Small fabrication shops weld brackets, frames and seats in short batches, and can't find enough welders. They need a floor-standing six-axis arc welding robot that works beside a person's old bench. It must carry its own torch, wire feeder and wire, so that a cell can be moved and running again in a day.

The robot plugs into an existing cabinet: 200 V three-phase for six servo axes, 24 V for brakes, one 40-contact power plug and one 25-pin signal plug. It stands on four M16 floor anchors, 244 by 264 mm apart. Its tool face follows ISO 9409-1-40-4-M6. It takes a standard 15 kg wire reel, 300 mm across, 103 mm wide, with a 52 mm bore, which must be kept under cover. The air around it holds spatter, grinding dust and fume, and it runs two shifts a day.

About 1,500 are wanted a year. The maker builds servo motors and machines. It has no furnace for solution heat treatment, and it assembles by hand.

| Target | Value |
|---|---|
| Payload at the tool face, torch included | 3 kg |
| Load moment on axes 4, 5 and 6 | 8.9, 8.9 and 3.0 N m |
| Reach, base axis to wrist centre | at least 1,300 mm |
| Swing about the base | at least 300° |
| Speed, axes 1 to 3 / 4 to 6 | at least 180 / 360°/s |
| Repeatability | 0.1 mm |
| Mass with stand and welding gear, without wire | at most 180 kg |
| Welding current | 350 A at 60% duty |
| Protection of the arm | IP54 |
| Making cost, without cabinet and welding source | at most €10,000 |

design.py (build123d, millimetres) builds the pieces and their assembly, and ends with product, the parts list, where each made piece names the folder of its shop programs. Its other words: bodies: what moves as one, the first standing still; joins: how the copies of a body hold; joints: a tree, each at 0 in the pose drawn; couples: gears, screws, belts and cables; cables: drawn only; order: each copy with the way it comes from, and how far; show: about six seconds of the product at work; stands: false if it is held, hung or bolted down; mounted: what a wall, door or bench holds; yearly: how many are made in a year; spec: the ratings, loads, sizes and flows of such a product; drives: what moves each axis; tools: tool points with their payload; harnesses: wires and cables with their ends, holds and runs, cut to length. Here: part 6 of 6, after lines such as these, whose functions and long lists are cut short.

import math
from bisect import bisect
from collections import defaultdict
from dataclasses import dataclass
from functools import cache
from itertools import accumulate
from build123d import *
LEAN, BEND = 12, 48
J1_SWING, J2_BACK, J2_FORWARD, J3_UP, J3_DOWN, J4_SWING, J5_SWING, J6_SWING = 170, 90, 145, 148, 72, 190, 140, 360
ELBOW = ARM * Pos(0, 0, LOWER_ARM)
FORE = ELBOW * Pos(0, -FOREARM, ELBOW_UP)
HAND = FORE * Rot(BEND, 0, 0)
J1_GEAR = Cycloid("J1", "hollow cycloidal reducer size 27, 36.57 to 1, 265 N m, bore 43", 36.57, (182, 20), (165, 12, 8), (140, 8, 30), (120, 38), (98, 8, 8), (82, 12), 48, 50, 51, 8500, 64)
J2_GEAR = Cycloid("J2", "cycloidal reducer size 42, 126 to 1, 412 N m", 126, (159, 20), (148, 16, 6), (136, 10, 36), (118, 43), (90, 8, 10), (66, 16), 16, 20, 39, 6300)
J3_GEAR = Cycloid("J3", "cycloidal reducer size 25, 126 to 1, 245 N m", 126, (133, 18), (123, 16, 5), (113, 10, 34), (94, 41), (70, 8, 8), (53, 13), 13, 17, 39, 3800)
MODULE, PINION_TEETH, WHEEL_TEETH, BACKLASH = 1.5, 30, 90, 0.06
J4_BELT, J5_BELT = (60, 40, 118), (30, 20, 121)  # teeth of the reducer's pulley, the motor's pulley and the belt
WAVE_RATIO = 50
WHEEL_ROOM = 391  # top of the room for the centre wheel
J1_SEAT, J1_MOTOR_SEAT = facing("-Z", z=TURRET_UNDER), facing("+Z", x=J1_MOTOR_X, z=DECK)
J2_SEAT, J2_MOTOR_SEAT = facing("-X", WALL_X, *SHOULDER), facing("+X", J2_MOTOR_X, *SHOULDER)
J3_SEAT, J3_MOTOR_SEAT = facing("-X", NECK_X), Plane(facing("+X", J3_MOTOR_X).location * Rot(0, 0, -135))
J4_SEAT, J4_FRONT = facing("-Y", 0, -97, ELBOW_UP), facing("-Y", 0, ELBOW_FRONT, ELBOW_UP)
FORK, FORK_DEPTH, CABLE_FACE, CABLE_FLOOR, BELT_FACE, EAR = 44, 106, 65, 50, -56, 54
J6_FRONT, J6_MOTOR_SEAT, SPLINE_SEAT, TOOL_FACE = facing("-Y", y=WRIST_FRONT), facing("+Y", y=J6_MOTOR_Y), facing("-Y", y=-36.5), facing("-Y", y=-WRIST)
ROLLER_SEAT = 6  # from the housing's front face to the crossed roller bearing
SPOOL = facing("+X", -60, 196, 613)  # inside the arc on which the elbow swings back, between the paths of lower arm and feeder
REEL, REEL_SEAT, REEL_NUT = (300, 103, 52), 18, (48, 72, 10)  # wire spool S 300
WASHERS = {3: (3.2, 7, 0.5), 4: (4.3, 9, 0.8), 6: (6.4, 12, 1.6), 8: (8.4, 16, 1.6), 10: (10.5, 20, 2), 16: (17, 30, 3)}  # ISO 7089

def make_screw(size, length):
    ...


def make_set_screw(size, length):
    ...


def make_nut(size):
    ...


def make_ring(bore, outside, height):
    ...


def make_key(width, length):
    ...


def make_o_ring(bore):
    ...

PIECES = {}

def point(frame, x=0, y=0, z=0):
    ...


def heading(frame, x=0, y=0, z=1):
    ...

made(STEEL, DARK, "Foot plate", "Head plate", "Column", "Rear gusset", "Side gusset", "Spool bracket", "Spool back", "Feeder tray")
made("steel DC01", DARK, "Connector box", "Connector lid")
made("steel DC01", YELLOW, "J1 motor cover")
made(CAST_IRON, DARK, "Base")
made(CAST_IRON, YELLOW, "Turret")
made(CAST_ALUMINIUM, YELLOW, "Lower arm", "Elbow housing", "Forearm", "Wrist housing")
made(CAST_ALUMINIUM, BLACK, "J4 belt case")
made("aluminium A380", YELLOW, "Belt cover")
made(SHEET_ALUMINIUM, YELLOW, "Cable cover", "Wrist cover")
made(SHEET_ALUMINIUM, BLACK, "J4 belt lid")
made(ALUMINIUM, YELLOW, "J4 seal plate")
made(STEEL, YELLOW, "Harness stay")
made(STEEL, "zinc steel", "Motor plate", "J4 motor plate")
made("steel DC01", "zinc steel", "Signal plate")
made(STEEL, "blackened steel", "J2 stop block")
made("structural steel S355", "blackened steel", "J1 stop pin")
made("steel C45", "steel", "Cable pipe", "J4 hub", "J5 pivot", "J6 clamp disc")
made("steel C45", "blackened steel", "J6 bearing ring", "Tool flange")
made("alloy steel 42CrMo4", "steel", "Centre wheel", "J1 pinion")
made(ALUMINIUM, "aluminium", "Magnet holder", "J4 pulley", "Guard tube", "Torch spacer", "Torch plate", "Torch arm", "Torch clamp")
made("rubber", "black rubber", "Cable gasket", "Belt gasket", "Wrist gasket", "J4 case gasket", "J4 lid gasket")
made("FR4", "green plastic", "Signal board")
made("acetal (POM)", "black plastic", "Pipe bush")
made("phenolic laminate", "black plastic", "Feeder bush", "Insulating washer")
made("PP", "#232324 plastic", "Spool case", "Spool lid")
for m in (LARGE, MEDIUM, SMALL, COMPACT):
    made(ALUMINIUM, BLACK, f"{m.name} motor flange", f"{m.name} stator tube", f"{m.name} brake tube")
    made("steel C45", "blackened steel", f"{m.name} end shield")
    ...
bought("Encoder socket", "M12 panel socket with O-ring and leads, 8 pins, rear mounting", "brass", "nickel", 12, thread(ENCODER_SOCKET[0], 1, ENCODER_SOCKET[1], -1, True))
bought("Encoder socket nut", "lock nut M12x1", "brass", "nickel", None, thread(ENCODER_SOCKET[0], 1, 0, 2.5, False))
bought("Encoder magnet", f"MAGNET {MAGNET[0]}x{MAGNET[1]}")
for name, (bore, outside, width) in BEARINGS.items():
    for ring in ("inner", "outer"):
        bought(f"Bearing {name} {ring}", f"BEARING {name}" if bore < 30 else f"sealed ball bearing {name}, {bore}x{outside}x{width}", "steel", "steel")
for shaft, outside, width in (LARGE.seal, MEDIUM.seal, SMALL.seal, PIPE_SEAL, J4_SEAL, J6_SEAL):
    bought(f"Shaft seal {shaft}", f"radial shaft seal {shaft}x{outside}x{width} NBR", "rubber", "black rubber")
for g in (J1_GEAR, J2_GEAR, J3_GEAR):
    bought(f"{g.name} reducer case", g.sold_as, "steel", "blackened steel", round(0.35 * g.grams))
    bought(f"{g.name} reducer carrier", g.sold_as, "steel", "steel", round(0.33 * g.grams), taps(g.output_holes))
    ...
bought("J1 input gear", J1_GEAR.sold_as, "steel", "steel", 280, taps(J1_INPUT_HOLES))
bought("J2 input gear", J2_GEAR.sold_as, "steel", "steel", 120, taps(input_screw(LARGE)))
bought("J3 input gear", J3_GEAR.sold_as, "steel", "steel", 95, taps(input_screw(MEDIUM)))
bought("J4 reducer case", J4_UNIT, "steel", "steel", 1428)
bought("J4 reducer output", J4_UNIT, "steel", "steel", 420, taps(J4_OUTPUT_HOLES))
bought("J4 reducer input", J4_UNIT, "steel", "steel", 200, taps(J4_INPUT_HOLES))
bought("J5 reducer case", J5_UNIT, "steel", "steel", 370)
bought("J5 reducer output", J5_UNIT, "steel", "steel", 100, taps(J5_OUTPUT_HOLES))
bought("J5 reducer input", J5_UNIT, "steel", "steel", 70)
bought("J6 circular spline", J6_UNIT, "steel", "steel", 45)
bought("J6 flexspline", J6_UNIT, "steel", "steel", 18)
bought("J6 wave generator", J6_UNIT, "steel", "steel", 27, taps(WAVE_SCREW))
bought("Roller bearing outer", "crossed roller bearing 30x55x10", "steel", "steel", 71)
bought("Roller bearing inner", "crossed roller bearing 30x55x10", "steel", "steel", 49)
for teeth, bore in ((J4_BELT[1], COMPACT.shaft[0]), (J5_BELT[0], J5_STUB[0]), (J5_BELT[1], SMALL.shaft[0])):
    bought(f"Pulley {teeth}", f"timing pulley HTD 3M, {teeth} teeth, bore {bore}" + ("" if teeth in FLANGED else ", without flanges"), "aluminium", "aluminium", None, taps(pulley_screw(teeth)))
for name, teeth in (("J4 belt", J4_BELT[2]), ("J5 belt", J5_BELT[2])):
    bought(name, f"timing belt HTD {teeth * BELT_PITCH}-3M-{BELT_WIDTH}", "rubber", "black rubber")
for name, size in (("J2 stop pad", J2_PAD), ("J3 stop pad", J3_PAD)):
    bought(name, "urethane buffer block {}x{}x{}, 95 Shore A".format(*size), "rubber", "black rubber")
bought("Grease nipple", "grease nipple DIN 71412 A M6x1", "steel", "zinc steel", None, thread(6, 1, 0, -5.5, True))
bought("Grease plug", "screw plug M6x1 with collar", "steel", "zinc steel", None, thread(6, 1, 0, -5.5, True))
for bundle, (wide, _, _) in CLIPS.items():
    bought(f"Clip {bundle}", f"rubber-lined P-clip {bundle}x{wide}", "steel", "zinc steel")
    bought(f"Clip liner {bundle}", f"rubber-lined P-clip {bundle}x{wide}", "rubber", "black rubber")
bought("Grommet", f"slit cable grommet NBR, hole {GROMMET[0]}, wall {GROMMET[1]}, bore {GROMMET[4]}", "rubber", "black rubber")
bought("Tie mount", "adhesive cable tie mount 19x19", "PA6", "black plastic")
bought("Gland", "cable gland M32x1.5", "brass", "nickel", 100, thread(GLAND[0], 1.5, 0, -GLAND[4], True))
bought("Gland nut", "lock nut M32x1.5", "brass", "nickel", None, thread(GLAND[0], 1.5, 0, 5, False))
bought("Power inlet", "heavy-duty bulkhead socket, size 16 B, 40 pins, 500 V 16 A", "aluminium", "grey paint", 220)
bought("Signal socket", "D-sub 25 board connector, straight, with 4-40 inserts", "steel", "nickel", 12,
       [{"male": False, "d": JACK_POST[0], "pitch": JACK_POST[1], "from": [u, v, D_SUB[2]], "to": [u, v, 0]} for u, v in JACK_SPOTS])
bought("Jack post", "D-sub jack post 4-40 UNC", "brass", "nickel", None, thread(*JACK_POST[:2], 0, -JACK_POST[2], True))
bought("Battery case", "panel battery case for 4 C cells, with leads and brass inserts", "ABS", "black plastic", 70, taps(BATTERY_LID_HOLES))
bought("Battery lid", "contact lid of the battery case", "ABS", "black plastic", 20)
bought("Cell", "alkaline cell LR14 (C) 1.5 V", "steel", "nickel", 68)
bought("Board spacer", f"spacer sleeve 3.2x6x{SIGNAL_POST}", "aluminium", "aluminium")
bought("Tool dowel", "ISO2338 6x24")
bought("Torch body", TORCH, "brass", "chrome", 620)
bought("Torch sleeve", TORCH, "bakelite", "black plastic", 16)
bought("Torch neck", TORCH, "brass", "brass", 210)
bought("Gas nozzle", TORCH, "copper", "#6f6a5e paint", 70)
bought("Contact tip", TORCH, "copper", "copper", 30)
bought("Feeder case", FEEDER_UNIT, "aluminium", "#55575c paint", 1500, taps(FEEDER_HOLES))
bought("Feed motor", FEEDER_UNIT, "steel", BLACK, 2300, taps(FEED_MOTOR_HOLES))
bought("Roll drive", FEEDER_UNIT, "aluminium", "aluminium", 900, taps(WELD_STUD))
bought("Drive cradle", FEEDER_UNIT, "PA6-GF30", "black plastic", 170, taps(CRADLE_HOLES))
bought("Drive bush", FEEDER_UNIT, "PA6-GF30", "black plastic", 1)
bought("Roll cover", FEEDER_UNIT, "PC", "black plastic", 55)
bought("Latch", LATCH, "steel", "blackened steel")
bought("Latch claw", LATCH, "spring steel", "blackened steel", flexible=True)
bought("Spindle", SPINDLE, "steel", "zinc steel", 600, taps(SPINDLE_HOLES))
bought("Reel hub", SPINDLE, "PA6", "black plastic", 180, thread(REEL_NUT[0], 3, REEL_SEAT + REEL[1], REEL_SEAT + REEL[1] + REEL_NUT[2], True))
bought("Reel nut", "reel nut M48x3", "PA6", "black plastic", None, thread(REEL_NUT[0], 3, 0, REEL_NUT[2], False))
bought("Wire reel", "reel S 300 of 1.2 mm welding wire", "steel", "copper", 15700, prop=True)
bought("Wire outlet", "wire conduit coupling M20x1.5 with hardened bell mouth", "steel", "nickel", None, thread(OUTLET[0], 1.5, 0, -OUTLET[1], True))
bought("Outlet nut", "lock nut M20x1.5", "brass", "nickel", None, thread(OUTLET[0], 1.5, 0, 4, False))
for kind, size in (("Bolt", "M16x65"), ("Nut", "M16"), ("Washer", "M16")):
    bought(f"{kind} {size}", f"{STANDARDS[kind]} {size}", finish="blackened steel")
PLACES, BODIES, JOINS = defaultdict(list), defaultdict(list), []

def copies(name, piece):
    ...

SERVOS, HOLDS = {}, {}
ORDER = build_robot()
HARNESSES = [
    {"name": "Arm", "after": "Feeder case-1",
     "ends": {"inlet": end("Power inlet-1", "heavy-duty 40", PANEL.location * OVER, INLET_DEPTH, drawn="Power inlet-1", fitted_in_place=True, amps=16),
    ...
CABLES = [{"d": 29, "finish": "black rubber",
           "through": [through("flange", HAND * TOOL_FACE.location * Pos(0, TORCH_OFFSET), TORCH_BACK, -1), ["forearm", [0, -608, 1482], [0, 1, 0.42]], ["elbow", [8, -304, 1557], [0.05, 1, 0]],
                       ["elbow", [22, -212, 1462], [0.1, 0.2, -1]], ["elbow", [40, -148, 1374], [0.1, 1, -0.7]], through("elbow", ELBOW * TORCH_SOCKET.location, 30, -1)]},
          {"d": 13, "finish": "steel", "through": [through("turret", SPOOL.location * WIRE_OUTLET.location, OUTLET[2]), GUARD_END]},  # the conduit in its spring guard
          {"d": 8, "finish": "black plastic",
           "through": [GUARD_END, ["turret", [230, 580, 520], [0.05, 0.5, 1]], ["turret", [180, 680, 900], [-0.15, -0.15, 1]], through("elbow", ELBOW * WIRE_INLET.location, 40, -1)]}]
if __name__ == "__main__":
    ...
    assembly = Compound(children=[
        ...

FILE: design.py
        *copies("Key 2x2x6", make_key(2, 6)),  # Key 2x2x6
        *copies("Key 2x2x8", make_key(2, 8)),  # Key 2x2x8
        *copies("Key 3x3x12", make_key(3, 12)),  # Key 3x3x12
        *copies("Key 5x5x16", make_key(5, 16)),  # Key 5x5x16
        *copies("Key 6x6x16", make_key(6, 16)),  # Key 6x6x16
        *copies("Key 6x6x18", make_key(6, 18)),  # Key 6x6x18
        *copies("Nut M3", make_nut(3)),  # Nut M3
        *copies("Nut M5", make_nut(5)),  # Nut M5
        *copies("Nut M16", make_nut(16)),  # Nut M16
        *copies("O-ring 36x2", make_o_ring(36)),  # O-ring 36x2
        *copies("O-ring 40x2", make_o_ring(40)),  # O-ring 40x2
        *copies("O-ring 54x2", make_o_ring(54)),  # O-ring 54x2
        *copies("O-ring 55x2", make_o_ring(55)),  # O-ring 55x2
        *copies("O-ring 64x2", make_o_ring(64)),  # O-ring 64x2
        *copies("O-ring 80x2", make_o_ring(80)),  # O-ring 80x2
        *copies("O-ring 110x2", make_o_ring(110)),  # O-ring 110x2
        *copies("O-ring 113x2", make_o_ring(113)),  # O-ring 113x2
        *copies("O-ring 136x2", make_o_ring(136)),  # O-ring 136x2
        *copies("O-ring 140x2", make_o_ring(140)),  # O-ring 140x2
        *copies("Screw M2.5x5", make_screw(2.5, 5)),  # Screw M2.5x5
        *copies("Screw M2.5x6", make_screw(2.5, 6)),  # Screw M2.5x6
        *copies("Screw M3x6", make_screw(3, 6)),  # Screw M3x6
        *copies("Screw M3x8", make_screw(3, 8)),  # Screw M3x8
        *copies("Screw M3x10", make_screw(3, 10)),  # Screw M3x10
        *copies("Screw M3x12", make_screw(3, 12)),  # Screw M3x12
        *copies("Screw M3x25", make_screw(3, 25)),  # Screw M3x25
        *copies("Screw M3x30", make_screw(3, 30)),  # Screw M3x30
        *copies("Screw M3x35", make_screw(3, 35)),  # Screw M3x35
        *copies("Screw M3x50", make_screw(3, 50)),  # Screw M3x50
        *copies("Screw M4x8", make_screw(4, 8)),  # Screw M4x8
        *copies("Screw M4x10", make_screw(4, 10)),  # Screw M4x10
        *copies("Screw M4x12", make_screw(4, 12)),  # Screw M4x12
        *copies("Screw M4x16", make_screw(4, 16)),  # Screw M4x16
        *copies("Screw M4x20", make_screw(4, 20)),  # Screw M4x20
        *copies("Screw M4x30", make_screw(4, 30)),  # Screw M4x30
        *copies("Screw M4x40", make_screw(4, 40)),  # Screw M4x40
        *copies("Screw M4x70", make_screw(4, 70)),  # Screw M4x70
        *copies("Screw M4x80", make_screw(4, 80)),  # Screw M4x80
        *copies("Screw M5x8", make_screw(5, 8)),  # Screw M5x8
        *copies("Screw M5x10", make_screw(5, 10)),  # Screw M5x10
        *copies("Screw M5x12", make_screw(5, 12)),  # Screw M5x12
        *copies("Screw M5x16", make_screw(5, 16)),  # Screw M5x16
        *copies("Screw M5x25", make_screw(5, 25)),  # Screw M5x25
        *copies("Screw M5x30", make_screw(5, 30)),  # Screw M5x30
        *copies("Screw M5x35", make_screw(5, 35)),  # Screw M5x35
        *copies("Screw M5x50", make_screw(5, 50)),  # Screw M5x50
        *copies("Screw M5x110", make_screw(5, 110)),  # Screw M5x110
        *copies("Screw M6x8", make_screw(6, 8)),  # Screw M6x8
        *copies("Screw M6x12", make_screw(6, 12)),  # Screw M6x12
        *copies("Screw M6x16", make_screw(6, 16)),  # Screw M6x16
        *copies("Screw M6x20", make_screw(6, 20)),  # Screw M6x20
        *copies("Screw M6x25", make_screw(6, 25)),  # Screw M6x25
        *copies("Screw M6x30", make_screw(6, 30)),  # Screw M6x30
        *copies("Screw M8x12", make_screw(8, 12)),  # Screw M8x12
        *copies("Screw M8x20", make_screw(8, 20)),  # Screw M8x20
        *copies("Screw M8x25", make_screw(8, 25)),  # Screw M8x25
        *copies("Screw M8x30", make_screw(8, 30)),  # Screw M8x30
        *copies("Screw M8x35", make_screw(8, 35)),  # Screw M8x35
        *copies("Screw M10x20", make_screw(10, 20)),  # Screw M10x20
        *copies("Screw M10x30", make_screw(10, 30)),  # Screw M10x30
        *copies("Screw M12x12", make_screw(12, 12)),  # Screw M12x12
        *copies("Set screw M3x4", make_set_screw(3, 4)),  # Set screw M3x4
        *copies("Set screw M4x6", make_set_screw(4, 6)),  # Set screw M4x6
        *copies("Set screw M5x6", make_set_screw(5, 6)),  # Set screw M5x6
        *copies("Washer M3", make_ring(*WASHERS[3])),  # Washer M3
        *copies("Washer M4", make_ring(*WASHERS[4])),  # Washer M4
        *copies("Washer M6", make_ring(*WASHERS[6])),  # Washer M6
        *copies("Washer M8", make_ring(*WASHERS[8])),  # Washer M8
        *copies("Washer M10", make_ring(*WASHERS[10])),  # Washer M10
        *copies("Washer M16", make_ring(*WASHERS[16])),  # Washer M16
    ])

# ---------------------------------------------------------------- product


def hinge(name, on, moves, frame, axis=(0, 0, 1), swing=None, **more):
    return {"name": name, "type": "hinge", "on": on, "moves": moves, "at": point(frame), "axis": heading(frame, *axis), **({"range": swing} if swing else {}), **more}


def rotor_hinge(axis, way=1):
    servo = SERVOS[axis]
    return hinge(servo.spins, servo.body, servo.spins, servo.frame * Pos(0, 0, servo.m.stack_start), (0, 0, way))


def unit(follows, drive, ratio, *between):
    return {"follows": follows, "drive": drive, "ratio": ratio, "between": [name + "-1" for name in between], "unit": True}


product = {
    "name": "Six-axis arc welding robot",
    "yearly": 1500,
    "pieces": PIECES,
    "bodies": dict(BODIES),
    "joins": JOINS,
    # The ranges are the bare arm's. Dressed for welding, the controller keeps feeder and forearm off the spool case by J3,
    # and ends J5 at -160 for the torch holder, and J4 and J6 where the torch cable would wrap
    "joints": [hinge("J1", "base", "turret", J1_SEAT.location, (0, 0, -1), [-J1_SWING, J1_SWING]),
               hinge("J2", "turret", "arm", J2_SEAT.location, (0, 0, -1), [LEAN - J2_BACK, LEAN + J2_FORWARD]),
               hinge("J3", "arm", "elbow", ELBOW * J3_SEAT.location, (0, 0, -1), [-J3_UP, J3_DOWN]),
               hinge("J4", "elbow", "forearm", ELBOW * J4_SEAT.location, swing=[-J4_SWING, J4_SWING]),
               hinge("J5", "forearm", "wrist", FORE, (1, 0, 0), [-J5_SWING - BEND, J5_SWING - BEND]),
               hinge("J6", "wrist", "flange", HAND * J6_FRONT.offset(ROLLER_SEAT).location, swing=[-J6_SWING, J6_SWING]),
               hinge("J1 input", "turret", "J1 input", Pos(0, 0, WHEEL_ROOM)),
               hinge("J4 input", "elbow", "J4 input", ELBOW * J4_SEAT.location),
               hinge("J5 input", "forearm", "J5 input", FORE * Pos(BELT_FACE, 0), (1, 0, 0)),
               rotor_hinge("J1"), rotor_hinge("J2"), rotor_hinge("J3"), rotor_hinge("J4", -1), rotor_hinge("J5"), rotor_hinge("J6", -1),
               hinge("reel", "turret", "reel", SPOOL.location * Pos(0, 0, REEL_SEAT), holds_by=["Spindle-1", "Reel hub-1"])],
    "couples": [unit("J1 input", "J1", -J1_GEAR.ratio, "J1 input gear", "J1 crank"),
                {"follows": "J1 rotor", "drive": "J1 input", "ratio": -WHEEL_TEETH / PINION_TEETH, "between": ["J1 pinion-1", "Centre wheel-1"]},
                unit("J2 rotor", "J2", J2_GEAR.ratio, "J2 input gear", "J2 crank"),
                unit("J3 rotor", "J3", -J3_GEAR.ratio, "J3 input gear", "J3 crank"),
                unit("J4 input", "J4", -WAVE_RATIO, "J4 reducer input", "J4 reducer output"),
                {"follows": "J4 rotor", "drive": "J4 input", "between": [f"Pulley {J4_BELT[1]}-1", "J4 pulley-1"], "belt": "J4 belt-1"},
                unit("J5 input", "J5", -WAVE_RATIO, "J5 reducer input", "J5 reducer output"),
                {"follows": "J5 rotor", "drive": "J5 input", "between": [f"Pulley {J5_BELT[1]}-1", f"Pulley {J5_BELT[0]}-1"], "belt": "J5 belt-1"},
                unit("J6 rotor", "J6", -WAVE_RATIO, "J6 wave generator", "J6 flexspline")],
    # Each torque is the motor's through the gearing (0.8 cycloidal, 0.7 strain wave), or the reducer's own limit where that is lower.
    # The seals of J4's hollow unit take 0.7 of the 1.9 N m that reach its input.
    "drives": [{"joint": axis, "by": [SERVOS[axis].windings, SERVOS[axis].rotor], "rated": rated, "peak": peak, "speed": speed, "brake": True}
               for axis, rated, peak, speed in (("J1", 210, 588, 225), ("J2", 412, 1029, 215), ("J3", 241, 612, 225), ("J4", 39, 98, 425), ("J5", 16, 34, 425), ("J6", 5.4, 18, 625))],
    "tools": [{"on": "Tool flange-1", "at": point(HAND * TOOL_FACE.location), "payload_kg": 3}],
    "harnesses": HARNESSES,
    "cables": CABLES,
    "order": ORDER,
    "show": [{"move": {"J1": -35, "J2": 38, "J3": 8, "J4": 25, "J5": -30, "J6": -30}, "seconds": 1.5},
             {"move": {"J1": 25, "J2": 44, "J3": 0, "J4": -25, "J5": -25, "J6": 30}, "seconds": 2.5, "steady": True},
             {"move": {"J1": 60, "J2": 5, "J3": -20, "J4": 0, "J5": -95, "J6": 0}, "seconds": 1.2},
             {"move": {"J1": 10, "J2": 0, "J3": 0, "J5": 48}, "seconds": 1},
             {"move": {"J1": 0, "J5": 0}, "seconds": 0.6}],
    "stands": False,
    "mounted": ["Foot plate-1"],
    # 110 kg of robot; the pedestal (35) and the welding outfit without its reel of wire (14) are estimates
    "spec": {"grams": 159000, "volts": 200, "mates": [["Tool flange-1", "PCD 40"]],
             "loads": [{"joint": axis, "newton_metres": moment} for axis, moment in (("J4", 8.9), ("J5", 8.9), ("J6", 3))],
             "ip": 54},  # of the links, gear rooms and outside motors; the connector box and the welding outfit are unsealed
}
